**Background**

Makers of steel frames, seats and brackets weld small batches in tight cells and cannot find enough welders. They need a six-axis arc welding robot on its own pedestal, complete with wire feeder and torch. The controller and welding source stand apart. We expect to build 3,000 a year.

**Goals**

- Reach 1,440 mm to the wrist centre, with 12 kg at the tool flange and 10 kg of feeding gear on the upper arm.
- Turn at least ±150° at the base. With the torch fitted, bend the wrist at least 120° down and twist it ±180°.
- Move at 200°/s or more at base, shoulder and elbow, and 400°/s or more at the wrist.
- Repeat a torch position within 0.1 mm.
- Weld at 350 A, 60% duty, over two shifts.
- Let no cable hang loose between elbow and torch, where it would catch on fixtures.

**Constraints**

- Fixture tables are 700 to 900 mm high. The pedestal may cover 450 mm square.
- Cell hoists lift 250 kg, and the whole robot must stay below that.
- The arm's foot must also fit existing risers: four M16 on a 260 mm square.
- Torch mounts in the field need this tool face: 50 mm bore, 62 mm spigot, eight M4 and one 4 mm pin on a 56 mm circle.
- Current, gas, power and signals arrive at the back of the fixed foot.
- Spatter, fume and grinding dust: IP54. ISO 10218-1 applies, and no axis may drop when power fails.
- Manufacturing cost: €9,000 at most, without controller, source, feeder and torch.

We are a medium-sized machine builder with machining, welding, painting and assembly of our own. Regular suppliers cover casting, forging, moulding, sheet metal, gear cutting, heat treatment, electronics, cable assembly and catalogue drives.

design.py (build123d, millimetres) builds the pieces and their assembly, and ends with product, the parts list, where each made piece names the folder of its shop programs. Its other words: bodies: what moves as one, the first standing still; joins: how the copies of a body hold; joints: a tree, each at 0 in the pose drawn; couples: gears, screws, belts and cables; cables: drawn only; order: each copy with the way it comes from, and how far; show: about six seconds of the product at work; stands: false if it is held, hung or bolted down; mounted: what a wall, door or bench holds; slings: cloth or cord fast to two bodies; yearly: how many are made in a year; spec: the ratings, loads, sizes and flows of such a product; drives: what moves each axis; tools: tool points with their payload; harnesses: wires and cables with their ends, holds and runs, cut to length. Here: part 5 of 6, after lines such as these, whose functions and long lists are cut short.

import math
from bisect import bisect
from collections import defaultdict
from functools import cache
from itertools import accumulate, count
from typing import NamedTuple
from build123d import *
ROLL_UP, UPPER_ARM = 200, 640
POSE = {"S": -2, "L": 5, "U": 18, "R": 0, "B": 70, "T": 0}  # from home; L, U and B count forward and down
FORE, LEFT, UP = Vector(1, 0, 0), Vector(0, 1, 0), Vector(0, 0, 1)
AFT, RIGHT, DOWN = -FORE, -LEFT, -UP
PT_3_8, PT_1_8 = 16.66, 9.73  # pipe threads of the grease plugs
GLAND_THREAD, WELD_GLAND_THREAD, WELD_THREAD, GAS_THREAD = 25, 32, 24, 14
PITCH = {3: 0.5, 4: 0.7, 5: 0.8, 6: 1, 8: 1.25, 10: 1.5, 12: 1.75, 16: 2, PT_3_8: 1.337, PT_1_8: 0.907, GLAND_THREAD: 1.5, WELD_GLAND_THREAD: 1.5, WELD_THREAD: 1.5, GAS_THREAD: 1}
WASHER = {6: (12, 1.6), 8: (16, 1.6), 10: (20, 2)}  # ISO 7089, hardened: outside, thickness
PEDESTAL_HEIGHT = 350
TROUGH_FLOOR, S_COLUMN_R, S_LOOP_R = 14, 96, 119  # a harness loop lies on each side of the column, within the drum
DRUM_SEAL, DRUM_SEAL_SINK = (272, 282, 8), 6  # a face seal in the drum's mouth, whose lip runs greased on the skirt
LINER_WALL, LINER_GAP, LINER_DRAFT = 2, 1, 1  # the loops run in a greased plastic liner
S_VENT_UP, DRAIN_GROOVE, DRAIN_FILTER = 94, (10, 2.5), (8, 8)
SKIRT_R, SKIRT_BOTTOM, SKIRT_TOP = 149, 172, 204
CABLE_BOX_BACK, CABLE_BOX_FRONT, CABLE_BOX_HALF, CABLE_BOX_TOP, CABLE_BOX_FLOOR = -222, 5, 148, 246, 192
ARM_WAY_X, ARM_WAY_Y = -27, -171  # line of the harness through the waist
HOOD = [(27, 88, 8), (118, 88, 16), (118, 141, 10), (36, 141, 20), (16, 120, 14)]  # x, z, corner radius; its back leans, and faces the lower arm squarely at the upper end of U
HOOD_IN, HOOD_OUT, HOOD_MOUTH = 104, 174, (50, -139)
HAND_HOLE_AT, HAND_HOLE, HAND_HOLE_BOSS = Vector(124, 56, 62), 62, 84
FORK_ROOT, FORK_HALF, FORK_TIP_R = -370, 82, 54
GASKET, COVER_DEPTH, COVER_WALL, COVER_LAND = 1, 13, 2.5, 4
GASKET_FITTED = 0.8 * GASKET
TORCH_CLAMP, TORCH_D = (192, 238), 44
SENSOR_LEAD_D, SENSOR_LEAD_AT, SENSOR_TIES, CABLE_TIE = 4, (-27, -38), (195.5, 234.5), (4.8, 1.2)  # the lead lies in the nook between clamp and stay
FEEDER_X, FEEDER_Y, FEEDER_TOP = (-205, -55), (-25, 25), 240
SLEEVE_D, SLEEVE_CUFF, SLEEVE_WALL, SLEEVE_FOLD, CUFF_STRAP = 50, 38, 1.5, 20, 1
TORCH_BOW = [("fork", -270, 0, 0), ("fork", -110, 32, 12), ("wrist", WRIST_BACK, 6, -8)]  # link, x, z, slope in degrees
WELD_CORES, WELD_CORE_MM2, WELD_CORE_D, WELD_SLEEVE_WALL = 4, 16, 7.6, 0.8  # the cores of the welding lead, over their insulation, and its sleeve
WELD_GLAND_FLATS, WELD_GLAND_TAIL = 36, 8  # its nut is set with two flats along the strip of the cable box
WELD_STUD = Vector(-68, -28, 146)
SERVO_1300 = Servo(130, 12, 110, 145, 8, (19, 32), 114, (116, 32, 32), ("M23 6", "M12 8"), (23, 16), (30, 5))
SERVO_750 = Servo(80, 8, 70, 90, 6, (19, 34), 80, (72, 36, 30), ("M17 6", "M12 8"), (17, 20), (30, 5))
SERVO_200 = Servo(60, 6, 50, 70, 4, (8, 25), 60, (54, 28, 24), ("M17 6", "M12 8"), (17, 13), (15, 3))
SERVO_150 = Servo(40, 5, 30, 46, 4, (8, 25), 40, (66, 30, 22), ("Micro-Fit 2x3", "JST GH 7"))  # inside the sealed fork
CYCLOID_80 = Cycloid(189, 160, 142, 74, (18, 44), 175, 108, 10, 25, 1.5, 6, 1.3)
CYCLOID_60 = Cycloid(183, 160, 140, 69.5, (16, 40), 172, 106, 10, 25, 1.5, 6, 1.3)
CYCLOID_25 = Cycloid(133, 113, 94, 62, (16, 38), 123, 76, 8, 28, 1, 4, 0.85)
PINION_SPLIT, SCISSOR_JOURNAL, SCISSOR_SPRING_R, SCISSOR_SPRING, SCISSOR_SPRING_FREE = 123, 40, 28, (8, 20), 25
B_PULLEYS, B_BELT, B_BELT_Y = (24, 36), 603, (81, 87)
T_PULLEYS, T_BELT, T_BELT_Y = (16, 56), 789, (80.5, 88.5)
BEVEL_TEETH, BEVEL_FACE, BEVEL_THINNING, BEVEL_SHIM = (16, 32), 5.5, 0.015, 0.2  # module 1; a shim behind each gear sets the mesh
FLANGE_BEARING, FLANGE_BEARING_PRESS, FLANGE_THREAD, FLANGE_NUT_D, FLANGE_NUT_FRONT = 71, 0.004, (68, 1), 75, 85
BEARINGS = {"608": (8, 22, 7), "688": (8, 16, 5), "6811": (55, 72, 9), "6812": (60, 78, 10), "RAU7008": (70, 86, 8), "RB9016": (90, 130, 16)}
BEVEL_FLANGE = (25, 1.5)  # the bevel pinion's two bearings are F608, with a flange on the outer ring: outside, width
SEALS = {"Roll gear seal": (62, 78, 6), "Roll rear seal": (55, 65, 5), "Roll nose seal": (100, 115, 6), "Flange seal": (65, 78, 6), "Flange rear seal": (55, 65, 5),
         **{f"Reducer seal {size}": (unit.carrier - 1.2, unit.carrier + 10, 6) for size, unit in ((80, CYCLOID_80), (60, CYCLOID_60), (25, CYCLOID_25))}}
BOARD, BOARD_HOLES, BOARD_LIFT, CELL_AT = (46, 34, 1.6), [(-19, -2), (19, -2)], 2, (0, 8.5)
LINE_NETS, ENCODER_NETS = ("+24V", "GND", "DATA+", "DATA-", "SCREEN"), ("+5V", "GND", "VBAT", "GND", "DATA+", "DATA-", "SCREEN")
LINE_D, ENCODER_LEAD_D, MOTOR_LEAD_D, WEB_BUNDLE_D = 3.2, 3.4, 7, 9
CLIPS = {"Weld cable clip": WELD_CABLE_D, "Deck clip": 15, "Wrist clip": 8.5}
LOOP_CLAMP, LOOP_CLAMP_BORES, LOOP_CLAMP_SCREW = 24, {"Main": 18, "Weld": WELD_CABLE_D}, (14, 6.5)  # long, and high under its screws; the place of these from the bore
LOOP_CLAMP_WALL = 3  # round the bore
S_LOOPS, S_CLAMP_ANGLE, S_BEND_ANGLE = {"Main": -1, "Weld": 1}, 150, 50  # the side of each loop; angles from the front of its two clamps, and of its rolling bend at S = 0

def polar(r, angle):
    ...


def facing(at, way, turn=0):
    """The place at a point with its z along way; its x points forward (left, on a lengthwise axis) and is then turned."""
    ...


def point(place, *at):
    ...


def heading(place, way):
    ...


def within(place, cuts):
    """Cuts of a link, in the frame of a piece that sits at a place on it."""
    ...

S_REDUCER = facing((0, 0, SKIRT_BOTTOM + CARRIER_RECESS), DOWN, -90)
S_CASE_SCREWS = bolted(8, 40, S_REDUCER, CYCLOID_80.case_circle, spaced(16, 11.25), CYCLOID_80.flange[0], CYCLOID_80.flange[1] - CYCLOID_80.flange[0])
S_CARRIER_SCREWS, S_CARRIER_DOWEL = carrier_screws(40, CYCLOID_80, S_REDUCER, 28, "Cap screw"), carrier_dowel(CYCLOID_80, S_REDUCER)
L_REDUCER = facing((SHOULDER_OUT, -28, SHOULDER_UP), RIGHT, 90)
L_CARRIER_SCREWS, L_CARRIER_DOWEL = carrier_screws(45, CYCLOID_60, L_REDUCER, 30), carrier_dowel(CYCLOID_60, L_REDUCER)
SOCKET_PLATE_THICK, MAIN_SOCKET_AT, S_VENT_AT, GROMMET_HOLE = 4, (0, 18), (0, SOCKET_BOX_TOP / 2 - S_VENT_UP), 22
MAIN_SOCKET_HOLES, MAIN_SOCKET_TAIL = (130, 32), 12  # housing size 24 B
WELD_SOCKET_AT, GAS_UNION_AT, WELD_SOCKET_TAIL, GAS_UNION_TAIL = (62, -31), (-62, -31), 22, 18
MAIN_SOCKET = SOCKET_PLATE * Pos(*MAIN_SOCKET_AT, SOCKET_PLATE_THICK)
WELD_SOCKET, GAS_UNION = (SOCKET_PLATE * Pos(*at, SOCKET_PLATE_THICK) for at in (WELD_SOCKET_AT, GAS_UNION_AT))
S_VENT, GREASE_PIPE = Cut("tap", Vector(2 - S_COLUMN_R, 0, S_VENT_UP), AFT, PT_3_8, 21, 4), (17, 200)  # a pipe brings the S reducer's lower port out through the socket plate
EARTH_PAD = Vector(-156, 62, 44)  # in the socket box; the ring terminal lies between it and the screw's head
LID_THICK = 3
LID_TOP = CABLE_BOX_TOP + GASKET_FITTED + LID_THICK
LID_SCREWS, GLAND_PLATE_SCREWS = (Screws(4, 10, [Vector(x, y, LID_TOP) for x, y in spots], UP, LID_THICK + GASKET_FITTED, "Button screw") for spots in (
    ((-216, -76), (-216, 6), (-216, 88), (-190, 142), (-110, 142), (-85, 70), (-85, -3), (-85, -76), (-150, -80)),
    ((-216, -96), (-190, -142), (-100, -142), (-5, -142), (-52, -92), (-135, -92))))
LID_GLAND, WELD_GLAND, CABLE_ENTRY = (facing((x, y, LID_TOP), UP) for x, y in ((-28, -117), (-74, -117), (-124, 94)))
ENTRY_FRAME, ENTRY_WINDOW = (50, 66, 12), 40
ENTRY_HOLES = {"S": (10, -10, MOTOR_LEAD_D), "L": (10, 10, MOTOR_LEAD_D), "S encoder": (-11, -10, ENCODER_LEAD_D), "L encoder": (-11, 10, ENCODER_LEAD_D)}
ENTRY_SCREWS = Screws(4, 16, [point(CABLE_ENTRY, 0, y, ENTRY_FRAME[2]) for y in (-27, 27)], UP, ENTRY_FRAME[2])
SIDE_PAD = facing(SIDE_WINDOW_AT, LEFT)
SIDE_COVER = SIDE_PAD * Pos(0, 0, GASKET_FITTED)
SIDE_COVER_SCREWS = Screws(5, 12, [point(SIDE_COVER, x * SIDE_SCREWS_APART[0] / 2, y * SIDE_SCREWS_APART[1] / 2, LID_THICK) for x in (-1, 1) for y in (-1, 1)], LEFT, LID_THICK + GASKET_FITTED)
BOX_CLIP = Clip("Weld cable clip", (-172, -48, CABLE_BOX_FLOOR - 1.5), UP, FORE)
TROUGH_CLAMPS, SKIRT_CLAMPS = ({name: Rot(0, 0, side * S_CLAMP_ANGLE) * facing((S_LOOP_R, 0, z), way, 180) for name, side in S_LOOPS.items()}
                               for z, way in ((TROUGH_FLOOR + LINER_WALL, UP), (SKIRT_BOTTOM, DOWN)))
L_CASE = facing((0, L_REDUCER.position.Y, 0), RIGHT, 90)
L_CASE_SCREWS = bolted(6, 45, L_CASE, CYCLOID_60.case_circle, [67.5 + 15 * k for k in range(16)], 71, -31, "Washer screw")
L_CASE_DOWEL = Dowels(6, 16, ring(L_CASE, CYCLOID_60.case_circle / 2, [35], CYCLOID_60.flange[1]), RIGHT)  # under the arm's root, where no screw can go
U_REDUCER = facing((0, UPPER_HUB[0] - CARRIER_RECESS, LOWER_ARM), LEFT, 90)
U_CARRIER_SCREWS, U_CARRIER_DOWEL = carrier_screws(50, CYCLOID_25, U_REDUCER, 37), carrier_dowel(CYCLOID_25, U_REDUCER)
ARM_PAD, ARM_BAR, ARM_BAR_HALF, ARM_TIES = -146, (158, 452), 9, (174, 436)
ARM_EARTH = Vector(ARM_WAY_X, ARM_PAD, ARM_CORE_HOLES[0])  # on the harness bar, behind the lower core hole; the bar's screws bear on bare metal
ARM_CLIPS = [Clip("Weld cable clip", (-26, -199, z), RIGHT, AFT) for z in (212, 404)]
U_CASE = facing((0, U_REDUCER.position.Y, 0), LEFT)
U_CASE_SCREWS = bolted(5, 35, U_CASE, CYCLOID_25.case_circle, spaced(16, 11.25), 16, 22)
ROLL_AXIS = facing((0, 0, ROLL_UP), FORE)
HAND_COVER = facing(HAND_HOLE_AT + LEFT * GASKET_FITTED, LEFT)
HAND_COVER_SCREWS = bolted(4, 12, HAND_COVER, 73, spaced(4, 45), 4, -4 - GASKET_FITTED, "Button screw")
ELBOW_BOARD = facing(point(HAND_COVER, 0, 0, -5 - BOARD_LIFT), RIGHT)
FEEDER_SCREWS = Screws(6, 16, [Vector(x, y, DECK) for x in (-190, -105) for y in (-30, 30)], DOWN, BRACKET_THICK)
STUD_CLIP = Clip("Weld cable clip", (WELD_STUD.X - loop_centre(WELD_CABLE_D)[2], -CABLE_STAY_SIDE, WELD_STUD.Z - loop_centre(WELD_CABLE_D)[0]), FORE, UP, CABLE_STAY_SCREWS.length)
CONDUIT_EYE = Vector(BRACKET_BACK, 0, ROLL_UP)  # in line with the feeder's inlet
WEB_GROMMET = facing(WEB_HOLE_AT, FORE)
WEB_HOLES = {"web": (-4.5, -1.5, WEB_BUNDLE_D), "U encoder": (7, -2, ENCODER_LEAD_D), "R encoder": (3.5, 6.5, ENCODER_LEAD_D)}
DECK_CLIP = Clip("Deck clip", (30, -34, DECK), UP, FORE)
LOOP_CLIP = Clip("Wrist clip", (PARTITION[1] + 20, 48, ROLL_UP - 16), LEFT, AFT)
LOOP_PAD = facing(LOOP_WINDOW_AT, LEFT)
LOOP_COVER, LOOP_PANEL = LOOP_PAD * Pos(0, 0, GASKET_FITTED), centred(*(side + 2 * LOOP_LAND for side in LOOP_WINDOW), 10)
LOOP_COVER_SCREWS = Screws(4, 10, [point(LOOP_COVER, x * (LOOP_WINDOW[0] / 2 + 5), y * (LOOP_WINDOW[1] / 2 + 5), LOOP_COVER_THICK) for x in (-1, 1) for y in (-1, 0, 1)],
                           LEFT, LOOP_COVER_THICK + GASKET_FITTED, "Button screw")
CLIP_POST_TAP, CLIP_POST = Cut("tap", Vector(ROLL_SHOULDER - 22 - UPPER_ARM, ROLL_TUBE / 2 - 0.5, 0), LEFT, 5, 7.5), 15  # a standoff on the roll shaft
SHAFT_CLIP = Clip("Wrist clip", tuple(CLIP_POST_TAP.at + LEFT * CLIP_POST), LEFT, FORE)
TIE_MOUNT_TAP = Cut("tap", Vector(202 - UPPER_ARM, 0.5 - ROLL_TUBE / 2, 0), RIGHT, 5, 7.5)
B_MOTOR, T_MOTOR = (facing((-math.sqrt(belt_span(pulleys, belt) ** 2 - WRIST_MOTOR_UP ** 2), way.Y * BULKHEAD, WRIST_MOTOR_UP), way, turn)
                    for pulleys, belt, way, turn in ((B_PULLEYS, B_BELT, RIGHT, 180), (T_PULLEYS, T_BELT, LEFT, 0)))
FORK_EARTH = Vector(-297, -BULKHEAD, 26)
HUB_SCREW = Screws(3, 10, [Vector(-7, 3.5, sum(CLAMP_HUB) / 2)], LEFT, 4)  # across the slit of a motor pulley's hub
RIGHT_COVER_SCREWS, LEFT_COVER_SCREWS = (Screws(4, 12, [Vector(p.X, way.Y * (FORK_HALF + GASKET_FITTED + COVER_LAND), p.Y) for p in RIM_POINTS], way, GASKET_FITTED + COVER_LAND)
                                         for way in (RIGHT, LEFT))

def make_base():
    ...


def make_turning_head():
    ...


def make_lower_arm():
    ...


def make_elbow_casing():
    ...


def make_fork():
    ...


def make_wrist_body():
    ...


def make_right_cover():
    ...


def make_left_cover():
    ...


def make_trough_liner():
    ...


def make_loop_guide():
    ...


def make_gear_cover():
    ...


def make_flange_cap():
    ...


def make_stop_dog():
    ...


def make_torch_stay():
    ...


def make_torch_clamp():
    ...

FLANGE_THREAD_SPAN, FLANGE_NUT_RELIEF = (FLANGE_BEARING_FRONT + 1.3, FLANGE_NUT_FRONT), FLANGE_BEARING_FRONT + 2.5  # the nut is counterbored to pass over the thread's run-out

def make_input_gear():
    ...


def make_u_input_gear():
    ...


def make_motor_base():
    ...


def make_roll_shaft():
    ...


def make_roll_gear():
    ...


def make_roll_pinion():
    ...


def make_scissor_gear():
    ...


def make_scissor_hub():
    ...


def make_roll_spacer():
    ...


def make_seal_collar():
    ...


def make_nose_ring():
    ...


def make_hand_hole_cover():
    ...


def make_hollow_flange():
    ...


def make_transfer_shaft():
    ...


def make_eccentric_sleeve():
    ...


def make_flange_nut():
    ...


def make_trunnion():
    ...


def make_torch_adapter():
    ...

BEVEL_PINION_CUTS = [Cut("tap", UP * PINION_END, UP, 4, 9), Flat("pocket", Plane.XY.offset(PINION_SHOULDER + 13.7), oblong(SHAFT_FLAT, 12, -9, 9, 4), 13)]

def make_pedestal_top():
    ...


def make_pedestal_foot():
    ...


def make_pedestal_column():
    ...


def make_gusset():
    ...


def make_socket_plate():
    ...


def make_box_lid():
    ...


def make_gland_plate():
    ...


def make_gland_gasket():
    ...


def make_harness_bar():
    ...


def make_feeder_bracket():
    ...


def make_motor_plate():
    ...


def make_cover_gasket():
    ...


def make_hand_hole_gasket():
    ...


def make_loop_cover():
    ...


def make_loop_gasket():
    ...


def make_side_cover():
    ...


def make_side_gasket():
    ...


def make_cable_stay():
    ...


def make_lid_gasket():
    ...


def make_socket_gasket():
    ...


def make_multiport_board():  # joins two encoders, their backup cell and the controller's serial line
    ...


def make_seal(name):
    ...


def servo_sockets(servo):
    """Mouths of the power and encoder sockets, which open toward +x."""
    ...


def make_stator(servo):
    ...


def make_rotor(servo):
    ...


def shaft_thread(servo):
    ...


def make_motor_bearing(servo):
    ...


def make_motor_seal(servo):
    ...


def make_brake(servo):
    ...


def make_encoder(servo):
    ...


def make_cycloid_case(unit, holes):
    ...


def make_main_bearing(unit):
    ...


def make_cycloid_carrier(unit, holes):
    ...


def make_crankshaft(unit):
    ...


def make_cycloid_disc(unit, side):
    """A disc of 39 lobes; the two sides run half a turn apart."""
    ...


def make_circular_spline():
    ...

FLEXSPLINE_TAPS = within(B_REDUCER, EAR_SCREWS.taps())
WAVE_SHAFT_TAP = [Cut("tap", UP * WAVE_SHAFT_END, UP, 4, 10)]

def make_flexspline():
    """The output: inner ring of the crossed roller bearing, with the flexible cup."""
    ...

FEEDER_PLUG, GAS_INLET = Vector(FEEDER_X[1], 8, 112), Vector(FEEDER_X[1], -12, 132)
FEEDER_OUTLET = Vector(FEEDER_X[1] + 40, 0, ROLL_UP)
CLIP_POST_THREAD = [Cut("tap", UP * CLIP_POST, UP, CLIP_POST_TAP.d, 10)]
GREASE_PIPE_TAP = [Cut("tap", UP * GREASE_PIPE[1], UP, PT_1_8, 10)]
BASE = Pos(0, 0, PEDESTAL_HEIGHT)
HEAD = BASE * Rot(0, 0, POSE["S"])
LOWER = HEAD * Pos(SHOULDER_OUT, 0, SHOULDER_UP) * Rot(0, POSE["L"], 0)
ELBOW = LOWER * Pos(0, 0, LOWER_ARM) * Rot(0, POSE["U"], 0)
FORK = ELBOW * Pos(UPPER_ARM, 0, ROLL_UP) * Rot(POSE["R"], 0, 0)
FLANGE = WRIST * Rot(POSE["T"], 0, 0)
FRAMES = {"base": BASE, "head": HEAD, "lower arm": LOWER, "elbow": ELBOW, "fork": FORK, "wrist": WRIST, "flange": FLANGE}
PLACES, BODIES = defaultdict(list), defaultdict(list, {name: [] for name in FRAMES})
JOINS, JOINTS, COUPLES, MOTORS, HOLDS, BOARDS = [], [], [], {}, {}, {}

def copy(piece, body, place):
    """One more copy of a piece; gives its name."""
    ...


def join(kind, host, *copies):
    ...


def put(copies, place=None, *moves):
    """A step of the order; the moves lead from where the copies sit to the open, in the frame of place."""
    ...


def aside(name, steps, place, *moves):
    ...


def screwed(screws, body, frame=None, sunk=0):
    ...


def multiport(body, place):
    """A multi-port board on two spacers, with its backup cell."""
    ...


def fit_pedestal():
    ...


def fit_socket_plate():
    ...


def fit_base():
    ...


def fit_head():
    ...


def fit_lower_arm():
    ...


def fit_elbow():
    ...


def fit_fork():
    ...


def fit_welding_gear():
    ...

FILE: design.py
def fit_covers():
    hand_cover = [put(copy("Hand hole cover", "elbow", ELBOW * HAND_COVER)), *multiport("elbow", ELBOW_BOARD)]
    steps = [put(copy("Lid gasket", "head", HEAD * Pos(0, 0, CABLE_BOX_TOP)), HEAD, UP * 20), put(copy("Box lid", "head", HEAD * Pos(0, 0, LID_TOP - LID_THICK)), HEAD, UP * 20),
             screwed(LID_SCREWS, "head"), put(copy("Cable entry", "head", HEAD * CABLE_ENTRY), HEAD, UP * 15), screwed(ENTRY_SCREWS, "head"),
             put(copy("Side gasket", "head", HEAD * SIDE_PAD), HEAD, LEFT * 10), put(copy("Side cover", "head", HEAD * SIDE_COVER), HEAD, LEFT * 10), screwed(SIDE_COVER_SCREWS, "head"),
             put(copy("Hand hole gasket", "elbow", ELBOW * facing(HAND_HOLE_AT, LEFT)), ELBOW, LEFT * 10),
             *aside("hand hole cover", hand_cover, ELBOW, LEFT * 40), screwed(HAND_COVER_SCREWS, "elbow"),
             put(copy("Loop gasket", "elbow", ELBOW * LOOP_PAD), ELBOW, LEFT * 10), put(copy("Loop cover", "elbow", ELBOW * LOOP_COVER), ELBOW, LEFT * 10), screwed(LOOP_COVER_SCREWS, "elbow")]
    for name, screws in (("Right cover", RIGHT_COVER_SCREWS), ("Left cover", LEFT_COVER_SCREWS)):
        gasket = FORK * facing(screws.way * (FORK_HALF + GASKET * (screws.way.Y > 0)), RIGHT)
        steps += [put(copy("Cover gasket", "fork", gasket), FORK, screws.way * 15),
                  put(copy(name, "fork", FORK * facing(screws.way * (FORK_HALF + GASKET_FITTED), RIGHT)), FORK, screws.way * 15), screwed(screws, "fork", sunk=9)]
    return steps


def fit_sleeves():
    lower, upper = copy("Lower sleeve", "head", Location()), copy("Upper sleeve", "lower arm", Location())
    join("clamp", "Harness bar-1", lower, upper)
    join("press", "Sleeve gland-1", lower)
    join("press", "Sleeve gland-2", upper)  # stretched over the spigot and strapped like the other cuffs
    return [{"put": [name], "in_place": "tied"} for name in (lower, upper)]


# the sleeves' middle lines, as (points, the ways at their two ends); their cuffs are strapped tight on the bar, and stretched over the glands
ROUND_BAR = math.sqrt((SLEEVE_CUFF / 2 - SLEEVE_WALL) ** 2 - ARM_BAR_HALF ** 2) + 0.1
GLAND = facing((*HOOD_MOUTH, HOOD[0][1] + 2), DOWN)
LOWER_SLEEVE = ([*(point(HEAD * LID_GLAND, 0, 0, z) for z in (6.5, 18)),
                 *(point(HEAD, p) for p in ((-6, -122, 306), (58, -136, 340), (124, -153, 390), (158, -168, 470), (139, -174, 552))),
                 *(point(LOWER, ARM_WAY_X, ARM_PAD - ROUND_BAR, ARM_TIES[0] - k) for k in (21, 6))], [UP, heading(LOWER, UP)])
UPPER_SLEEVE = ([*(point(LOWER, ARM_WAY_X, ARM_PAD - ROUND_BAR, ARM_TIES[1] + k) for k in (6, 21)), *(point(LOWER, p) for p in ((-27, -172, 510), (-18, -172, 568), (22, -158, 622))),
                 *(point(ELBOW * GLAND, 0, 0, z) for z in (18, 6.5))], [heading(LOWER, UP), heading(ELBOW, UP)])
ORDER = [*fit_pedestal(), *fit_base(), *fit_head(), *fit_lower_arm(), *fit_elbow(), *fit_fork(), *fit_welding_gear(), *fit_socket_plate(), *fit_covers(), *fit_sleeves()]


# All supplies but the welding ones come from the controller's cabinet, whose stop circuit cuts the servo amplifiers and lets the brakes close.
#   200 V three-phase, one amplifier an axis. S, L 12 A and 27 A at peak: Main, on 40 A contacts and 28 A plugs. They are wound for speed: 0.69 N m/A, 181 V at 4333 rpm
#     U 4.4 A, R 1.6 A, B and T 1.3 A, three times that at peak: Main, on 16 A contacts, and Wrist for B and T
#   24 V brakes, one output an axis, 0.3 to 0.8 A: beside each motor's phases
#   24 V 0.08 A for each multiport board (S and L; U and R; B and T), which makes 5 V 0.3 A of it for its two encoders. With 20 m of cable to the cabinet the furthest board
#     still gets 23.5 V, and the longest encoder lead loses 0.03 V
#   one serial line for each board, then one lead for each encoder: screened twisted pairs,
#     whose screens pass through every plug and board on a contact of their own and are earthed in the cabinet
#   3.6 V encoder backup: the cell on each multiport board
#   24 V from the welding source for feeder motor 2.5 A, gas valve 0.2 A and collision sensor: six wires in Main, beside the gas hose
#   welding current, 350 A at 60% duty: Weld, alone from the socket plate to the feeder, then the torch cable; it returns through the work and the source's own lead
#   earth: one core to each motor, one each to lower arm and fork, and Earth to the base
MOTOR_WIRES = {"S": ("AWG14 PTFE", 12, "AWG24", 0.8), "L": ("AWG14 PTFE", 12, "AWG24", 0.8), "U": ("AWG18", 4.4, "AWG24", 0.4),
               "R": ("AWG24", 1.6, "AWG26", 0.3), "B": ("AWG24", 1.3, "AWG26", 0.3), "T": ("AWG24", 1.3, "AWG26", 0.3)}  # phases, brake
WELD_AMPS, BONDING_WIRE = 350 * math.sqrt(0.6), "AWG18 flex green-yellow"
ENCODER_COLOURS, LINE_COLOURS = ("red", "black", "orange", "brown", "blue", "white", "grey"), ("red", "black", "blue", "white", "grey")
FEEDER_CORES = [("FEED+", "red", 2.5), ("FEED-", "blue", 2.5), ("GAS+", "yellow", 0.2), ("GAS-", "green", 0.2), ("SHOCK1", "white", 0.02), ("SHOCK2", "brown", 0.02)]
S_LOOP_SLACK = 10  # lets a loop lie out against the liner
R_LOOP = [(25, 148), (75, 148), (119, 150), (149, 162), (160, 187), (149, 212), (119, 224), (80, 226), (40, 226)]  # angle, along the axis


def on(frame, *points):
    return [list(point(frame, *p)) for p in points]


def hold(frame, at, along, **how):
    return {**how, "at": list(point(frame, *at)), "along": list(heading(frame, Vector(along).normalized()))}


def end(name, by, frame, at, out, **ways):
    return {"on": name, "by": by, "at": list(point(frame, *at)), **{word: list(heading(frame, way)) for word, way in {"out": out, **ways}.items()}}

def motor_end(axis, encoder=False, **exit):
    servo, place, parts = MOTORS[axis]
    when = {"after": parts[0]} if axis in "RBT" else {"after": "Cable entry-1"} if axis in "SL" else {}  # the small motors are plugged before they go into their places, S and L once the lid is on
    return end(parts[3 * encoder], servo.plugs[encoder], place, servo_sockets(servo)[encoder], FORE, row=UP if exit else LEFT, **exit) | {"keyed": f"marked {axis}", "fitted_in_place": True} | when


def contacts(name):
    """The contacts of an end, one after the other."""
    return (f"{name}.{k}" for k in count(1))


def number(contact):
    return contact.split(".")[1]


def socket_insert(x, used, pitch, amps, mm2):
    """The crimp contacts of one insert of the main socket, as many as have been used."""
    place, total, rows = BASE * MAIN_SOCKET * Pos(x, 0, -MAIN_SOCKET_TAIL), int(number(next(used))) - 1, 24 // pitch
    spots = {str(k + 1): list(point(place, pitch * (k // rows - (total - 1) // rows / 2), pitch * (k % rows - (rows - 1) / 2), 0)) for k in range(total)}
    return end("Main socket-1", "ferrule", place, (0, 0, 0), DOWN) | {"pins": spots, "amps": amps, "mm2": mm2}


def motor_wires(axis, power, signal, target=None):
    size, amps, brake_size, brake_amps = MOTOR_WIRES[axis]
    cores = [("U", power, f"{size} flex red", amps), ("V", power, f"{size} flex white", amps), ("W", power, f"{size} flex blue", amps), ("PE", power, f"{size} flex green-yellow", 0),
             ("BRAKE+", signal, f"{brake_size} flex orange", brake_amps), ("BRAKE-", signal, f"{brake_size} flex black", brake_amps)]
    target = target or contacts(axis)
    return [[f"{axis}_{net}", next(source), next(target), wire, load] for net, source, wire, load in cores]


def cable(kind, d, cores, source, target):
    """A jacketed cable between the next contacts of two ends; cores are (net, colour, amps)."""
    pairs = [(next(source), next(target)) for _ in cores]
    return {"kind": kind, "d": d, "from": pairs[0][0].split(".")[0], "to": pairs[0][1].split(".")[0],
            "cores": [[net, number(a), number(b), colour, amps] for (a, b), (net, colour, amps) in zip(pairs, cores)]}


def signal_cores(nets, colours, amps):
    return [(net, colour, 0 if net == "SCREEN" else amps) for net, colour in zip(nets, colours)]


def line_cable(source, target):
    return cable("2x2x0.08 screened twisted pair robot cable", LINE_D, signal_cores(LINE_NETS, LINE_COLOURS, 0.08), source, contacts(target))


def board_end(body, ref):
    return {"board": BOARDS[body], "ref": ref, "keyed": "either socket serves either encoder"}


def wrist_plugs(way, mates):
    """One half of the two plug pairs between Main and Wrist, which keep motors and data apart."""
    return {name: end("Elbow casing-1", by, ELBOW, at, way, row=UP) | {"mates": f"{mates}.{name}", "fitted_in_place": True}
            for name, by, at in (("wrist power", "Micro-Fit 2x7", (152, -32, 90)), ("wrist line", "JST SM 5", (152, -32, 110)))}


def covered(cover, *via):
    return {"via": via, "cover": cover}


def ring_way(frame, r, spots):
    return [list(point(frame, *polar(r, angle), z)) for angle, z in spots]


def s_loop(name):
    """Holds and run of a rolling loop round S, in a closed wear sleeve: two level legs and a half circle of the trough's full height.
    The two loops lie mirrored and their bends travel the same way, at half the speed of S, so that they meet neither each other nor the saddle."""
    side, z = S_LOOPS[name], LOOP_CLAMP_BORES[name] / 2 + LOOP_CLAMP_WALL
    holds = {"trough": hold(BASE * TROUGH_CLAMPS[name], (0, 0, z), LEFT, by=f"{name} loop clamp-1", after=f"{name} loop clamp-1"),
             "skirt": hold(HEAD * SKIRT_CLAMPS[name], (0, 0, z), LEFT, by=f"{name} loop clamp-2", after="@turning head")}
    low, high, turn = TROUGH_FLOOR + LINER_WALL + z, SKIRT_BOTTOM - z, side * S_BEND_ANGLE + POSE["S"] / 2
    bend, legs = (high - low) / 2, (turn - side * S_CLAMP_ANGLE, turn - side * S_CLAMP_ANGLE - POSE["S"])
    spots = [*((turn - legs[0] * share, low) for share in (0.5, 0.25)),
             *((turn - side * math.degrees(out / S_LOOP_R), low + bend + up) for out, up in (polar(bend, angle) for angle in range(-90, 91, 45))),
             *((turn - legs[1] * share, high) for share in (0.25, 0.5))]
    length = round(S_LOOP_R * math.radians(abs(sum(legs))) + math.pi * bend) + S_LOOP_SLACK
    return holds, covered("sleeve", "trough", length, *ring_way(BASE, S_LOOP_R, spots), "skirt")


def entry(name):
    return hold(HEAD * CABLE_ENTRY, (*ENTRY_HOLES[name][:2], ENTRY_FRAME[2] / 2), UP, by="Cable entry-1", after="Cable entry-1")


def web_hold(name):
    return hold(ELBOW * WEB_GROMMET, (*WEB_HOLES[name][:2], 6), UP, by="Web grommet-1", after="Web grommet-1")


def main_harness():
    """To the S and L motors, their board and the elbow, with the feeder's wires and the gas hose. It is laid in the open trough, drawn through the head as that is lowered, and led on up the arm."""
    heavy, brakes, power, signal, wrist = (contacts(name) for name in ("head power", "head signal", "power", "signal", "wrist power"))
    clamps, loop = s_loop("Main")
    wires = [wire for axis in "SL" for wire in motor_wires(axis, heavy, brakes)]
    wires += [wire for axis in "URBT" for wire in motor_wires(axis, power, signal, wrist if axis in "BT" else None)]
    wires += [["ARM_PE", next(power), "arm earth.1", BONDING_WIRE, 0], ["FORK_PE", next(power), next(wrist), BONDING_WIRE, 0]]
    wires += [[net, next(signal), f"feeder.{pin}", f"AWG22 flex {colour}", amps] for pin, (net, colour, amps) in enumerate(FEEDER_CORES, 1)]
    cables = [line_cable(brakes, "head board"), line_cable(signal, "elbow board"), line_cable(signal, "wrist line"), {"kind": "PU hose 6x4", "d": 6, "from": "gas in", "to": "gas valve"}]
    return {
        "name": "Main", "after": "Drum seal-1", "wires": wires, "cables": cables,
        "ends": {"head power": socket_insert(-40, heavy, 8, 40, 6), "head signal": socket_insert(-22, brakes, 3, 4, 0.5),
                 "power": socket_insert(26, power, 6, 16, 4), "signal": socket_insert(0, signal, 3, 4, 0.5), "gas in": end("Gas union-1", "fitting", BASE * GAS_UNION, (0, 0, -GAS_UNION_TAIL), DOWN),
                 "S": motor_end("S", exit=LEFT), "L": motor_end("L", exit=RIGHT), "head board": board_end("head", "J1"),
                 "arm earth": end("Arm earth screw-1", "ring M4", LOWER, ARM_EARTH, FORE, row=LEFT),
                 "U": motor_end("U", exit=LEFT), "R": motor_end("R", exit=RIGHT), "elbow board": board_end("elbow", "J1"), **wrist_plugs(AFT, "Wrist"),
                 "feeder": end("Feeder frame-1", "M12 power 6", ELBOW, FEEDER_PLUG, FORE, row=LEFT) | {"fitted_in_place": True}, "gas valve": end("Feeder frame-1", "fitting", ELBOW, GAS_INLET, FORE)},
        "holds": {"root": hold(BASE, (-190, -18, 40), FORE), **clamps, "box": hold(HEAD, (-116, -12, 199), UP), "S entry": entry("S"), "L entry": entry("L"),
                  "lid": hold(HEAD * LID_GLAND, (0, 0, -1.5), UP, by="Sleeve gland-1", after="@gland plate"),
                  **{name: hold(LOWER, (ARM_WAY_X, ARM_PAD - 16, z), UP, tie="Harness bar-1", after="@lower arm") for name, z in zip(("arm foot", "arm top"), ARM_TIES)},
                  "gland": hold(ELBOW * GLAND, (0, 0, 0), DOWN, by="Sleeve gland-2", after="Sleeve gland-2"), "deck": HOLDS[id(DECK_CLIP)], "web": web_hold("web")},
        "runs": [*(covered("sleeve", name, length, "root") for name, length in (("head power", 86), ("head signal", 81), ("signal", 84), ("power", 96))), ["gas in", 118, "root"],
                 covered("braid", "root", 108, *on(BASE, (-139, -22, 36)), "trough"), loop, covered("braid", "skirt", 69, "box"),
                 covered("sleeve", "box", 144, *on(HEAD, (-108, 20, 232), (-112, 55, 222)), "S entry", 110, "S"),
                 covered("sleeve", "box", 169, *on(HEAD, (-120, 20, 232), (-120, 72, 212)), "L entry", 295, *on(HEAD, (-60, 112, 310), (40, 112, 332)), "L"),
                 ["box", 164, *on(HEAD, (-130, 10, 236), (-155, 52, 234)), "head board"],
                 covered("braid", "box", 215, *on(HEAD, (-114, -42, 224), (-106, -84, 208), (-86, -107, 202), (-58, -114, 204)), "lid", 470, *map(list, LOWER_SLEEVE[0][2:-2]), "arm foot",
                         ARM_TIES[1] - ARM_TIES[0], "arm top", 296, *map(list, UPPER_SLEEVE[0][2:-2]), "gland", 135, *on(ELBOW, (50, -124, 116), (48, -85, 110)), "deck"),
                 ["arm foot", 85, *on(LOWER, (-4, -166, 214)), "arm earth"],
                 covered("sleeve", "deck", 235, *on(ELBOW, (42, 30, 104), (66, 90, 92)), "U"), covered("sleeve", "deck", 120, *on(ELBOW, (38, -6, 120)), "R"),
                 covered("sleeve", "deck", 91, *on(ELBOW, (30, 0, 106)), "feeder"), ["deck", 140, *on(ELBOW, (24, -4, 122)), "gas valve"],
                 covered("sleeve", "deck", 63, *on(ELBOW, (56, -4, 99)), "web"), ["web", 75, "wrist power"], ["web", 69, "wrist line"], ["web", 175, *on(ELBOW, (128, 2, 84), (116, 4, 54)), "elbow board"]],
    }


def weld_lead():
    """Four fine-stranded cores, which bend more freely than one of 70 mm2, in one black sleeve. At each end they are crimped into one ferrule, after threading."""
    clamps, loop = s_loop("Weld")
    return {"name": "Weld", "after": "Drum seal-1", "wires": [["WELD", "socket.1", "stud.1", f"{WELD_CORE_MM2} mm2 flex silicone black", round(WELD_AMPS / WELD_CORES)] for _ in range(WELD_CORES)],
            "ends": {"socket": end("Weld socket-1", "screw", BASE * WELD_SOCKET, (0, 0, -WELD_SOCKET_TAIL), DOWN) | {"amps": 400, "mm2": 95},
                     "stud": end("Feeder frame-1", "screw", ELBOW, WELD_STUD, RIGHT)},
            "holds": {**clamps, "box": HOLDS[id(BOX_CLIP)], "lid": hold(HEAD * WELD_GLAND, (0, 0, 5), UP, by="Weld gland-1", after="@gland plate"),
                      "low clip": HOLDS[id(ARM_CLIPS[0])], "high clip": HOLDS[id(ARM_CLIPS[1])], "stay": HOLDS[id(STUD_CLIP)]},
            "runs": [covered("sleeve", "socket", 212, *on(BASE, (-200, 42, 64), (-142, 23, 37)), "trough"), loop,
                     covered("sleeve", "skirt", 158, *on(HEAD, (-117, 20, 182), (-136, 6, 210)), "box", 172, *on(HEAD, (-148, -98, 203), (-112, -122, 206)),
                             "lid", 550, *on(HEAD, (-40, -146, 312), (30, -174, 334), (100, -194, 376), (153, -210, 464), (142, -213, 580)),
                             "low clip", 194, "high clip", 495, *on(LOWER, (-52, -210, 565), (-46, -200, 660), (-26, -155, 738)), "stay", 15, "stud")]}


def wrist_harness():
    """To the B and T motors. It is laid, clipped and renewed through the window in the barrel, with the roll shaft in place."""
    power, roll = contacts("wrist power"), ELBOW * ROLL_AXIS
    wires = [wire for axis in "BT" for wire in motor_wires(axis, power, power)] + [["FORK_PE", next(power), "earth.1", BONDING_WIRE, 0]]
    return {"name": "Wrist", "after": "@roll shaft", "wires": wires, "cables": [line_cable(contacts("wrist line"), "board")],
            "ends": {**wrist_plugs(FORE, "Main"), "B": motor_end("B"), "T": motor_end("T"), "board": board_end("fork", "J1"),
                     "earth": end("Fork earth screw-1", "ring M4", FORK, FORK_EARTH, UP, row=RIGHT)},
            "holds": {"plugs": hold(ELBOW, (202, 0, 118), (0, 1, 0.5)), "loop": HOLDS[id(LOOP_CLIP)], "shaft": HOLDS[id(SHAFT_CLIP)],
                      "tube": hold(FORK, TIE_MOUNT_TAP.at + RIGHT * 9.6, UP, tie="Tie mount-1"), "motors": hold(FORK, (-312, 0, 38.5), FORE)},
            "runs": [["wrist power", 65, "plugs"], ["wrist line", 55, "plugs"],
                     covered("braid", "plugs", 112, *on(ELBOW, (184, 24, 138), (158, 46, 158)), "loop", 398, *ring_way(roll, 60, R_LOOP), "shaft",
                             136, *ring_way(roll, 43, [(-50, 224), (-100, 214), (-145, 205)]), "tube", 176, *ring_way(roll, 38, [(-225, 206), (-262, 220)]),
                             *on(FORK, (-400, 0, 37), (-350, 0, 37)), "motors"),
                     ["motors", 46, *on(FORK, (-296, -8, 52)), "B"], ["motors", 60, *on(FORK, (-287, 8, 50)), "T"], ["motors", 100, *on(FORK, (-294, -30, 50), (-297, -54, 60)), "earth"],
                     ["motors", 165, *on(FORK, (-286, -22, 46), (-280, -52, 58), (-284, -78, 58), (-296, -90, 44), (-312, -88, 30)), "board"]]}


def earth_lead():
    """Bonds the base to the earth contact of the main socket; head and elbow are earthed through their motors."""
    return {"name": "Earth", "after": "Earth screw-1", "wires": [["PE", "socket.1", "base.1", "2.5 mm2 flex green-yellow"]],
            "ends": {"socket": end("Main socket-1", "ferrule", BASE * MAIN_SOCKET, (49, 0, -MAIN_SOCKET_TAIL), DOWN), "base": end("Earth screw-1", "ring M5", BASE, EARTH_PAD, UP, row=AFT)},
            "runs": [["socket", 175, *on(BASE, (-240, 66, 32), (-205, 80, 56), (-176, 72, 84)), "base"]]}


def sensor_lead():
    """The collision sensor's pair, from the torch cable's connector round the clamp, to which it is tied twice."""
    ties = {f"tie {k}": hold(FLANGE, (x, *SENSOR_LEAD_AT), FORE, by=f"Cable tie-{k}") for k, x in enumerate(SENSOR_TIES, 1)}
    return {"name": "Sensor", "after": "Cable tie-2", "cables": [cable("2x0.34 cable", SENSOR_LEAD_D, FEEDER_CORES[-2:], contacts("connector"), contacts("sensor"))], "holds": ties,
            "ends": {"connector": end("Torch body-1", "lead", FLANGE, (156, 0, TORCH_D / 2), UP), "sensor": end("Torch body-1", "lead", FLANGE, (274, 0, 26), UP)},
            "runs": [["connector", 150, *on(FLANGE, (156, -20, 46), (156, -40, 14), (162, -35, -24)), "tie 1", SENSOR_TIES[1] - SENSOR_TIES[0], "tie 2",
                      150, *on(FLANGE, (268, -35, -24), (274, -42, 14), (274, -20, 50)), "sensor"]]}


def encoder_lead(axis, body, ref, run, seal=None, **exit):
    """From a multiport board to an encoder, through the grommet that seal gives if it leaves a housing."""
    name = f"{axis} encoder"
    return {"name": name, "after": "Torch body-1", "ends": {"board": board_end(body, ref), "encoder": motor_end(axis, True, **exit)}, "holds": {"seal": seal(name)} if seal else {},
            "runs": [["board", *(list(point(FRAMES[body], *step)) if isinstance(step, tuple) else step for step in run), "encoder"]],
            "cables": [cable("3x2x0.08 screened twisted pair cable", ENCODER_LEAD_D, signal_cores(ENCODER_NETS, ENCODER_COLOURS, 0.15), contacts("board"), contacts("encoder"))]}


HARNESSES = [
    main_harness(), wrist_harness(), weld_lead(), earth_lead(), sensor_lead(),
    encoder_lead("S", "head", "J2", [67, "seal", 200, (-125, 78, 350)], entry, exit=LEFT),
    encoder_lead("L", "head", "J3", [67, "seal", 355, (-105, 124, 306), (-30, 150, 330), (70, 190, 366)], entry, exit=RIGHT),
    encoder_lead("U", "elbow", "J2", [87, (122, 18, 70), "seal", 245, (60, 50, 108), (70, 160, 70)], web_hold, exit=LEFT),
    encoder_lead("R", "elbow", "J3", [102, (134, 16, 76), "seal", 195, (20, 6, 136), (-22, -28, 140)], web_hold, exit=RIGHT),
    encoder_lead("B", "fork", "J2", [205, (-304, -88, 50), (-282, -70, 74), (-288, -20, 80), (-288, 30, 76)]),
    encoder_lead("T", "fork", "J3", [105, (-304, -88, 60), (-282, -70, 64), (-290, -48, 64)]),
]


def passing(body, at, way):
    return [body, list(point(FRAMES[body], *at)), list(heading(FRAMES[body], Vector(way).normalized()))]


WIRE_GUIDES = [  # Bowden cables for the welding wire: the conduit from its drum, which is left out, and the torch cable
    {"d": 10, "finish": "black rubber", "through": [
        passing("elbow", (FEEDER_X[0] - 24, 0, ROLL_UP), AFT), passing("elbow", CONDUIT_EYE + FORE * 16, AFT), passing("elbow", CONDUIT_EYE + AFT * 20, AFT),
        passing("elbow", (-600, -40, 106), (-1, -0.1, -0.55)), passing("base", (-930, -10, 1060), (-0.1, 0.25, -1)),
        passing("base", (-580, 215, 640), (1, 0.5, -0.7)), passing("base", (-427, 320, 250), DOWN), passing("base", (-427, 320, -PEDESTAL_HEIGHT), DOWN)]},
    {"d": 26, "finish": "black rubber", "through": [
        passing("elbow", FEEDER_OUTLET, FORE), *(passing(link, (x, 0, z), FORE.rotate(Axis.Y, -slope)) for link, x, z, slope in TORCH_BOW), passing("flange", (138, 0, 0), FORE)]},
]

# ================================================================ the product
BLUE, RED, BLACK, NAVY = "#2c62a4 paint", "#6e1f2a paint", "#17171b paint", "#1b1e33 paint"
MADE = {  # material, finish
    ("mild steel S235", RED): ["Pedestal top", "Pedestal foot", "Pedestal column", "Gusset"],
    ("cast iron", BLUE): ["Base"],
    ("cast iron", "blackened steel"): ["Motor base"],
    ("aluminium A356", BLUE): ["Turning head", "Lower arm", "Elbow casing", "Fork", "Wrist body"],
    ("aluminium A380", BLUE): ["Right cover", "Left cover"],
    ("aluminium 6061-T6", BLUE): ["Gear cover", "Flange cap", "Nose ring", "Hand hole cover"],
    ("aluminium 6061-T6", "aluminium"): ["Torch adapter", "Torch clamp", "Torch stay"],
    ("case-hardening steel 16MnCr5", "steel"): ["Input gear", "U input gear", "Transfer shaft"],
    ("alloy steel 42CrMo4", "steel"): ["Roll gear", "Roll pinion", "Scissor gear", "Hollow flange", "Seal collar"],
    ("steel C45", "steel"): ["Roll shaft", "Roll spacer", "Scissor hub", "Flange nut", "Eccentric sleeve", "Trunnion"],
    ("steel C45", BLUE): ["Stop dog"],
    ("mild steel S235", BLUE): ["Socket plate", "Box lid", "Gland plate", "Side cover", "Loop cover"],
    ("structural steel S355", "zinc steel"): ["Harness bar", "Motor plate"],
    ("mild steel S235", BLACK): ["Feeder bracket", "Cable stay"],
    ("rubber NBR", "black rubber"): ["Cover gasket", "Hand hole gasket", "Lid gasket", "Gland gasket", "Side gasket", "Loop gasket", "Socket gasket"],
    ("HDPE", "white plastic"): ["Trough liner", "Loop guide"],
    ("FR4", "green plastic"): ["Multiport board"],
}
NUT_THREADS = {name: {"threads": [{"male": male, "d": FLANGE_THREAD[0], "pitch": FLANGE_THREAD[1], "from": [0, 0, start], "to": [0, 0, FLANGE_NUT_FRONT]}]}
               for name, male, start in (("Hollow flange", True, FLANGE_THREAD_SPAN[0]), ("Flange nut", False, FLANGE_NUT_RELIEF))}


def bought(name, finish="steel", material="steel", grams=None, taps=(), male=None):
    """A bought piece; taps are its tapped holes, male its outside thread (diameter, pitch, length below z = 0)."""
    threads = [{"male": False, "d": c.d, "pitch": PITCH[c.d], "from": list(c.at), "to": list(c.at - c.way * c.depth)} for c in taps]
    threads += [{"male": True, "d": male[0], "pitch": male[1], "from": [0, 0, 0], "to": [0, 0, -male[2]]}] if male else []
    return {"bought": name, "finish": finish, "material": material} | ({"grams": grams} if grams else {}) | ({"threads": threads} if threads else {})


def panel_nut(d, pitch):
    return bought(f"panel nut M{d}x{pitch}", "brass", "brass") | {"threads": [{"male": False, "d": d, "pitch": pitch, "from": [0, 0, 0], "to": [0, 0, 5]}]}


def servo_pieces(servo, watts, newton_metres, amps, grams):
    name = f"AC servo motor 200 V {watts} W {newton_metres} N m {amps} A, to {4500 if watts > 1000 else 6000} rpm, with {'shaft oil seal, ' if servo.seal else ''}24 V brake and absolute encoder"
    seal = {f"Motor seal {watts} W": bought(name, "black rubber", "rubber NBR")} if servo.seal else {}
    return {f"Stator {watts} W": bought(name, NAVY, grams=round(0.54 * grams)), f"Rotor {watts} W": bought(name, grams=round(0.2 * grams), taps=shaft_thread(servo)),
            f"Brake {watts} W": bought(name, NAVY, grams=round(0.2 * grams)), f"Encoder {watts} W": bought(name, "black plastic", "PBT-GF30", round(0.04 * grams)),
            f"Motor bearing {watts} W": bought(name, grams=round(0.01 * grams)), **seal}


def reducer_pieces(name, size, grams, taps):
    shares = {f"Main bearing {size}": 0.03, f"Crankshaft {size}": 0.035, f"Cycloid disc {size}A": 0.085, f"Cycloid disc {size}B": 0.085}
    return {f"Carrier {size}": bought(name, grams=round(0.33 * grams), taps=taps), f"Reducer seal {size}": bought(name, "black rubber", "rubber NBR"),
            **{piece: bought(name, grams=round(share * grams)) for piece, share in shares.items()}}


RV_80, RV_60, RV_25 = (f"two-stage cycloidal reducer RV-{size}N, {rated} N m" for size, rated in ((80, 784), (60, 600), (25, 245)))
WAVE = "strain wave reducer unit size 17, 50:1, 34 N m mean and 44 N m peak"
FEEDER, TORCH = "insulated four-roll MIG feeder unit with gear motor 24 V 60 W and gas valve", "insulated MIG robot torch 350 A with collision sensor"
CARRIER_80_TAPS, CARRIER_25_TAPS = within(S_REDUCER, S_CARRIER_SCREWS.taps()), within(U_REDUCER, U_CARRIER_SCREWS.taps())
CARRIER_60_TAPS, L_CASE_TAPS = within(L_REDUCER, L_CARRIER_SCREWS.taps()), within(L_CASE, L_CASE_SCREWS.taps())
STANDARDS = {"Cap screw": "ISO4762 {} 12.9", "Button screw": "ISO7380 {}", "Dowel": "ISO2338 {}"}
BOUGHT = {
    **servo_pieces(SERVO_1300, 1300, 8.3, MOTOR_WIRES["S"][1], 8600), **servo_pieces(SERVO_750, 750, 2.4, MOTOR_WIRES["U"][1], 3000),
    **servo_pieces(SERVO_200, 200, 0.64, MOTOR_WIRES["R"][1], 1400), **servo_pieces(SERVO_150, 150, 0.48, MOTOR_WIRES["B"][1], 800),
    **reducer_pieces(RV_80, 80, 9300, CARRIER_80_TAPS), **reducer_pieces(RV_60, 60, 8900, CARRIER_60_TAPS), **reducer_pieces(RV_25, 25, 3800, CARRIER_25_TAPS),
    "S reducer case": bought(RV_80, "blackened steel", grams=3110), "L reducer case": bought(RV_60, BLUE, grams=2980, taps=L_CASE_TAPS),
    "U reducer case": bought(RV_25, "blackened steel", grams=1270),
    "Circular spline": bought(WAVE, grams=440), "Flexspline": bought(WAVE, grams=180, taps=FLEXSPLINE_TAPS), "R wave generator": bought(WAVE, grams=60),
    "B wave generator": bought(WAVE, grams=70, taps=WAVE_SHAFT_TAP), "Wave input bearing": bought(WAVE, grams=30),
    **{f"Bearing {name} {side}": bought(f"{'preloaded crossed roller' if name[0] == 'R' else 'sealed ball'} bearing {name}, {d} x {outside} x {wide}")
       for name, (d, outside, wide) in BEARINGS.items() if name != "608" for side in ("inner", "outer")},
    **{f"Bearing 608 {side}": bought("sealed ball bearing F608, {} x {} x {}, with flange {} x {}".format(*BEARINGS["608"], *BEVEL_FLANGE)) for side in ("inner", "outer")},
    **{name: bought(f"lip seal {d} x {outside} x {wide}", "black rubber", "rubber NBR") for name, (d, outside, wide) in SEALS.items() if "Reducer" not in name},
    **{name: bought(f"cushioned P-clip DIN 3016, {d} mm", "zinc steel") for name, d in CLIPS.items()},
    **{name: {"bought": standard.format(name.split()[-1])} for name in PLACES for kind, standard in STANDARDS.items() if name.startswith(kind)},
    **{f"Washer screw M{s.size}x{s.length}": bought(f"hexagon socket cap screw M{s.size}x{s.length} class 12.9 with captive hardened washer", "blackened steel",
                                                    male=(s.size, PITCH[s.size], s.length - WASHER[s.size][1])) for s in (L_CARRIER_SCREWS, L_CASE_SCREWS, U_CARRIER_SCREWS)},
    **{f"{axis} motor pulley": bought(f"timing pulley HTD 3M, {teeth} teeth, flanged, with clamp hub and 8 mm D bore", "aluminium", "aluminium 7075-T6", taps=HUB_SCREW.taps())
       for axis, (teeth, _) in (("B", B_PULLEYS), ("T", T_PULLEYS))},
    **{f"{axis} driven pulley": bought(f"timing pulley HTD 3M, {teeth} teeth, flanged, with 8 mm D bore", "aluminium", "aluminium 7075-T6") for axis, (_, teeth) in (("B", B_PULLEYS), ("T", T_PULLEYS))},
    "Scissor spring": bought(f"die spring {SCISSOR_SPRING[0]} x {SCISSOR_SPRING_FREE} free, 57 N/mm", material="spring steel"), "Bevel shim": bought(f"shim ring 8 x 11 x {BEVEL_SHIM}, picked in steps of 0.02"),
    "B belt": bought(f"timing belt HTD {B_BELT}-3M-6", "black rubber", "rubber CR"), "T belt": bought(f"timing belt HTD {T_BELT}-3M-8", "black rubber", "rubber CR"),
    "Flanged screw M4x8": bought("flanged button head screw M4x8", "blackened steel", male=(4, 0.7, 8)),
    "Grease plug": bought("hexagon socket plug PT 3/8", "zinc steel", male=(PT_3_8, PITCH[PT_3_8], 10)),
    "Small grease plug": bought("hexagon socket plug PT 1/8", "zinc steel", male=(PT_1_8, PITCH[PT_1_8], 8)),
    "Wrist plug": {"bought": "ISO4026 M12x10"}, "Sleeve lock screw": {"bought": "ISO4026 M6x10"}, "Foot washer": {"bought": "ISO7089 M16"}, "O-ring": {"bought": "ORING 46x1.5"},
    "Earth screw": {"bought": "ISO4762 M5x10"}, "Arm earth screw": {"bought": "ISO4762 M4x6"}, "Fork earth screw": {"bought": "ISO4762 M4x8"},
    "Flange shim": bought("laminated peel shim 81 x 86 x 0.5"), "Wrist vent plug": {"bought": "ISO4026 M6x6"},
    "Needle bearing": bought("drawn cup needle roller bearing HK 1210, 12 x 16 x 10", grams=5), "Bevel key": bought("parallel key DIN 6885, 2 x 2 x 8"),
    "Foot dowel": {"bought": "ISO2338 12x30"}, "Tool dowel": {"bought": "ISO2338 4x12"},
    "Bevel gear": bought("bevel gear module 1, 32 teeth, case hardened and lapped, with ground bore 8 N5 and keyway"),

    "Bevel pinion": bought("bevel pinion shaft module 1, 16 teeth, case hardened and lapped", taps=BEVEL_PINION_CUTS[:1]),
    "Stop buffer": bought("rubber buffer 20 x 10 with stud M6x8", "black rubber", grams=9, male=(6, 1, 8)),
    "Roll key": bought("parallel key DIN 6885-3, 8 x 5 x 20"), "End cap": bought("sealing end cap 40 x 4", "black rubber", "rubber NBR"),
    "Board spacer": bought(f"nylon spacer 3.2 x 6 x {BOARD_LIFT}", "white plastic", "PA6"), "Cell holder": bought("clip holder for a 1/2 AA cell", "black plastic", "PA6"),
    "Backup cell": bought("lithium cell ER14250 3.6 V", "#7a3fa0 plastic", grams=9),
    "Main socket": bought("heavy-duty modular socket size 24 B, crimp contacts 8 x 40 A and 20 x 16 A at 500 V, 36 x 4 A at 32 V, and earth", "grey paint", "aluminium", 420),
    "Weld socket": bought("insulated welding panel socket 70-95, 400 A", "black plastic", "brass", 120, male=(WELD_THREAD, PITCH[WELD_THREAD], WELD_SOCKET_TAIL)),
    "Gas union": bought("push-in bulkhead union for 6 mm hose", "brass", "brass", male=(GAS_THREAD, PITCH[GAS_THREAD], GAS_UNION_TAIL)),
    "Weld socket nut": panel_nut(WELD_THREAD, PITCH[WELD_THREAD]), "Gas union nut": panel_nut(GAS_THREAD, PITCH[GAS_THREAD]),
    "Drum seal": bought("axial lip seal {} x {} x {}".format(*DRUM_SEAL), "black rubber", "rubber NBR"),
    "Drain filter": bought(f"sintered bronze breather and drain plug M{DRAIN_FILTER[0]}, 40 micron", "brass", "brass", male=(DRAIN_FILTER[0], PITCH[DRAIN_FILTER[0]], DRAIN_FILTER[1])),
    "Weld gland": bought("cable gland M32x1.5 for 15 to 21 mm, IP68", "black plastic", "PA6", male=(WELD_GLAND_THREAD, PITCH[WELD_GLAND_THREAD], WELD_GLAND_TAIL)),
    "Weld gland nut": panel_nut(WELD_GLAND_THREAD, PITCH[WELD_GLAND_THREAD]), "Gland nut": panel_nut(GLAND_THREAD, PITCH[GLAND_THREAD]),
    "Cable entry": bought("split cable entry frame with gasket and four grommets, IP54", "black plastic", "PA6"),
    "Cable tie": bought("heat-stabilised cable tie 4.8 x 300", "black plastic", "PA6"),
    "Clip post": bought(f"hexagon standoff M5 x {CLIP_POST}, male and female", "zinc steel", taps=CLIP_POST_THREAD, male=(CLIP_POST_TAP.d, PITCH[CLIP_POST_TAP.d], 5)),
    "Tie mount": bought("cable tie mount with M5 stud", "black plastic", "PA6", male=(TIE_MOUNT_TAP.d, PITCH[TIE_MOUNT_TAP.d], 5)),
    **{f"{name} loop clamp": bought(f"block cable clamp with rubber insert, {d} mm", "black plastic", "PA6") for name, d in LOOP_CLAMP_BORES.items()},
    "Grease pipe": bought(f"extension nipple PT 3/8 to PT 1/8, {GREASE_PIPE[1]} long", "zinc steel", taps=GREASE_PIPE_TAP, male=(PT_3_8, PITCH[PT_3_8], 14)),
    "Pipe grommet": bought(f"flanged rubber grommet for a {GROMMET_HOLE} mm hole", "black rubber", "rubber NBR"),
    "Conduit eye": bought("bulkhead guide for wire conduit", "aluminium", "aluminium", male=(16, 1.5, 14)), "Conduit eye nut": panel_nut(16, 1.5),
    "Sleeve gland": bought("split cable gland M25x1.5 with hose spigot", "black plastic", "PA6", male=(GLAND_THREAD, PITCH[GLAND_THREAD], 7)),
    "Web grommet": bought("slit rubber grommet for three cables and a 25 mm hole", "black rubber", "rubber NBR"),
    **{f"{name} sleeve": bought(f"wrap-round leather spatter sleeve with clamping straps, {length} long", "#857a66 leather", "leather") for name, length in (("Lower", 550), ("Upper", 350))},
    "Feeder frame": bought(FEEDER, "#3a3835 paint", "aluminium", 1900, FEEDER_SCREWS.taps()), "Feeder motor": bought(FEEDER, BLACK, grams=2100),
    "Gas valve": bought(FEEDER, "#d8d0b4 plastic", grams=200), "Feed roll": bought(FEEDER, grams=100), "Pressure roll": bought(FEEDER, grams=70),
    "Feeder cover": bought(FEEDER, "#6f6a5e plastic", "PA6", 30),
    "Torch body": bought(TORCH, "#77736c paint", "aluminium", 900), "Torch neck": bought(TORCH, "black plastic", "copper", 220),
    "Contact tip": bought(TORCH, "copper", "copper", 35), "Gas nozzle": bought(TORCH, "copper", "copper", 75),
}


def copies(piece, shape):
    return [place * shape for place in PLACES[piece]]


if __name__ == "__main__":
    assembly = Compound(children=[
        *copies("Pedestal top", make_pedestal_top()),  # Pedestal top
        *copies("Pedestal foot", make_pedestal_foot()),  # Pedestal foot
        *copies("Pedestal column", make_pedestal_column()),  # Pedestal column
        *copies("Gusset", make_gusset()),  # Gusset
        *copies("Base", make_base()),  # Base
        *copies("Trough liner", make_trough_liner()),  # Trough liner
        *copies("Loop guide", make_loop_guide()),  # Loop guide
        *copies("Motor base", make_motor_base()),  # Motor base
        *copies("Turning head", make_turning_head()),  # Turning head
        *copies("Lower arm", make_lower_arm()),  # Lower arm
        *copies("Elbow casing", make_elbow_casing()),  # Elbow casing
        *copies("Fork", make_fork()),  # Fork
        *copies("Wrist body", make_wrist_body()),  # Wrist body
        *copies("Right cover", make_right_cover()),  # Right cover
        *copies("Left cover", make_left_cover()),  # Left cover
        *copies("Gear cover", make_gear_cover()),  # Gear cover
        *copies("Flange cap", make_flange_cap()),  # Flange cap
        *copies("Nose ring", make_nose_ring()),  # Nose ring
        *copies("Hand hole cover", make_hand_hole_cover()),  # Hand hole cover
        *copies("Torch adapter", make_torch_adapter()),  # Torch adapter
        *copies("Torch clamp", make_torch_clamp()),  # Torch clamp
        *copies("Torch stay", make_torch_stay()),  # Torch stay
        *copies("Stop dog", make_stop_dog()),  # Stop dog
        *copies("Input gear", make_input_gear()),  # Input gear
        *copies("U input gear", make_u_input_gear()),  # U input gear
        *copies("Roll gear", make_roll_gear()),  # Roll gear
        *copies("Roll pinion", make_roll_pinion()),  # Roll pinion
        *copies("Scissor gear", make_scissor_gear()),  # Scissor gear
        *copies("Scissor hub", make_scissor_hub()),  # Scissor hub
        *copies("Hollow flange", make_hollow_flange()),  # Hollow flange
        *copies("Flange nut", make_flange_nut()),  # Flange nut
        *copies("Transfer shaft", make_transfer_shaft()),  # Transfer shaft
        *copies("Seal collar", make_seal_collar()),  # Seal collar
        *copies("Roll shaft", make_roll_shaft()),  # Roll shaft
        *copies("Roll spacer", make_roll_spacer()),  # Roll spacer
        *copies("Eccentric sleeve", make_eccentric_sleeve()),  # Eccentric sleeve
        *copies("Trunnion", make_trunnion()),  # Trunnion
        *copies("Socket plate", make_socket_plate()),  # Socket plate
        *copies("Box lid", make_box_lid()),  # Box lid
        *copies("Gland plate", make_gland_plate()),  # Gland plate
        *copies("Loop cover", make_loop_cover()),  # Loop cover
        *copies("Harness bar", make_harness_bar()),  # Harness bar
        *copies("Motor plate", make_motor_plate()),  # Motor plate
        *copies("Feeder bracket", make_feeder_bracket()),  # Feeder bracket
        *copies("Cable stay", make_cable_stay()),  # Cable stay
        *copies("Cover gasket", make_cover_gasket()),  # Cover gasket
        *copies("Hand hole gasket", make_hand_hole_gasket()),  # Hand hole gasket
        *copies("Lid gasket", make_lid_gasket()),  # Lid gasket
        *copies("Gland gasket", make_gland_gasket()),  # Gland gasket
        *copies("Loop gasket", make_loop_gasket()),  # Loop gasket
        *copies("Side cover", make_side_cover()),  # Side cover
        *copies("Side gasket", make_side_gasket()),  # Side gasket
        *copies("Socket gasket", make_socket_gasket()),  # Socket gasket
        *copies("Multiport board", make_multiport_board()),  # Multiport board
        *copies("Stator 1300 W", make_stator(SERVO_1300)),  # Stator 1300 W
        *copies("Rotor 1300 W", make_rotor(SERVO_1300)),  # Rotor 1300 W
        *copies("Brake 1300 W", make_brake(SERVO_1300)),  # Brake 1300 W
        *copies("Encoder 1300 W", make_encoder(SERVO_1300)),  # Encoder 1300 W
        *copies("Motor bearing 1300 W", make_motor_bearing(SERVO_1300)),  # Motor bearing 1300 W
        *copies("Motor seal 1300 W", make_motor_seal(SERVO_1300)),  # Motor seal 1300 W
        *copies("Stator 750 W", make_stator(SERVO_750)),  # Stator 750 W
        *copies("Rotor 750 W", make_rotor(SERVO_750)),  # Rotor 750 W
        *copies("Brake 750 W", make_brake(SERVO_750)),  # Brake 750 W
        *copies("Encoder 750 W", make_encoder(SERVO_750)),  # Encoder 750 W
        *copies("Motor bearing 750 W", make_motor_bearing(SERVO_750)),  # Motor bearing 750 W
        *copies("Motor seal 750 W", make_motor_seal(SERVO_750)),  # Motor seal 750 W
        *copies("Stator 200 W", make_stator(SERVO_200)),  # Stator 200 W
        *copies("Rotor 200 W", make_rotor(SERVO_200)),  # Rotor 200 W
        *copies("Brake 200 W", make_brake(SERVO_200)),  # Brake 200 W
        *copies("Encoder 200 W", make_encoder(SERVO_200)),  # Encoder 200 W
        *copies("Motor bearing 200 W", make_motor_bearing(SERVO_200)),  # Motor bearing 200 W
        *copies("Motor seal 200 W", make_motor_seal(SERVO_200)),  # Motor seal 200 W
        *copies("Stator 150 W", make_stator(SERVO_150)),  # Stator 150 W
        *copies("Rotor 150 W", make_rotor(SERVO_150)),  # Rotor 150 W
        *copies("Brake 150 W", make_brake(SERVO_150)),  # Brake 150 W
        *copies("Encoder 150 W", make_encoder(SERVO_150)),  # Encoder 150 W
        *copies("Motor bearing 150 W", make_motor_bearing(SERVO_150)),  # Motor bearing 150 W
        *copies("Carrier 60", make_cycloid_carrier(CYCLOID_60, CARRIER_60_TAPS + within(L_REDUCER, L_CARRIER_DOWEL.seats()))),  # Carrier 60
        *copies("Reducer seal 60", make_seal("Reducer seal 60")),  # Reducer seal 60
        *copies("Main bearing 60", make_main_bearing(CYCLOID_60)),  # Main bearing 60
        *copies("Crankshaft 60", make_crankshaft(CYCLOID_60)),  # Crankshaft 60
        *copies("Cycloid disc 60A", make_cycloid_disc(CYCLOID_60, 1)),  # Cycloid disc 60A
        *copies("Cycloid disc 60B", make_cycloid_disc(CYCLOID_60, -1)),  # Cycloid disc 60B
        *copies("Carrier 80", make_cycloid_carrier(CYCLOID_80, CARRIER_80_TAPS + within(S_REDUCER, S_CARRIER_DOWEL.seats()))),  # Carrier 80
        *copies("Reducer seal 80", make_seal("Reducer seal 80")),  # Reducer seal 80
        *copies("Main bearing 80", make_main_bearing(CYCLOID_80)),  # Main bearing 80
        *copies("Crankshaft 80", make_crankshaft(CYCLOID_80)),  # Crankshaft 80
        *copies("Cycloid disc 80A", make_cycloid_disc(CYCLOID_80, 1)),  # Cycloid disc 80A
        *copies("Cycloid disc 80B", make_cycloid_disc(CYCLOID_80, -1)),  # Cycloid disc 80B
        *copies("Carrier 25", make_cycloid_carrier(CYCLOID_25, CARRIER_25_TAPS + within(U_REDUCER, U_CARRIER_DOWEL.seats()))),  # Carrier 25
        *copies("Reducer seal 25", make_seal("Reducer seal 25")),  # Reducer seal 25
        *copies("Main bearing 25", make_main_bearing(CYCLOID_25)),  # Main bearing 25
        *copies("Crankshaft 25", make_crankshaft(CYCLOID_25)),  # Crankshaft 25
        *copies("Cycloid disc 25A", make_cycloid_disc(CYCLOID_25, 1)),  # Cycloid disc 25A
        *copies("Cycloid disc 25B", make_cycloid_disc(CYCLOID_25, -1)),  # Cycloid disc 25B
        *copies("S reducer case", make_cycloid_case(CYCLOID_80, within(S_REDUCER, S_CASE_SCREWS.holes()))),  # S reducer case
        *copies("L reducer case", make_cycloid_case(CYCLOID_60, L_CASE_TAPS + within(L_CASE, L_CASE_DOWEL.seats()))),  # L reducer case
        *copies("U reducer case", make_cycloid_case(CYCLOID_25, within(U_CASE, U_CASE_SCREWS.holes()))),  # U reducer case
        *copies("Circular spline", make_circular_spline()),  # Circular spline
        *copies("Flexspline", make_flexspline()),  # Flexspline
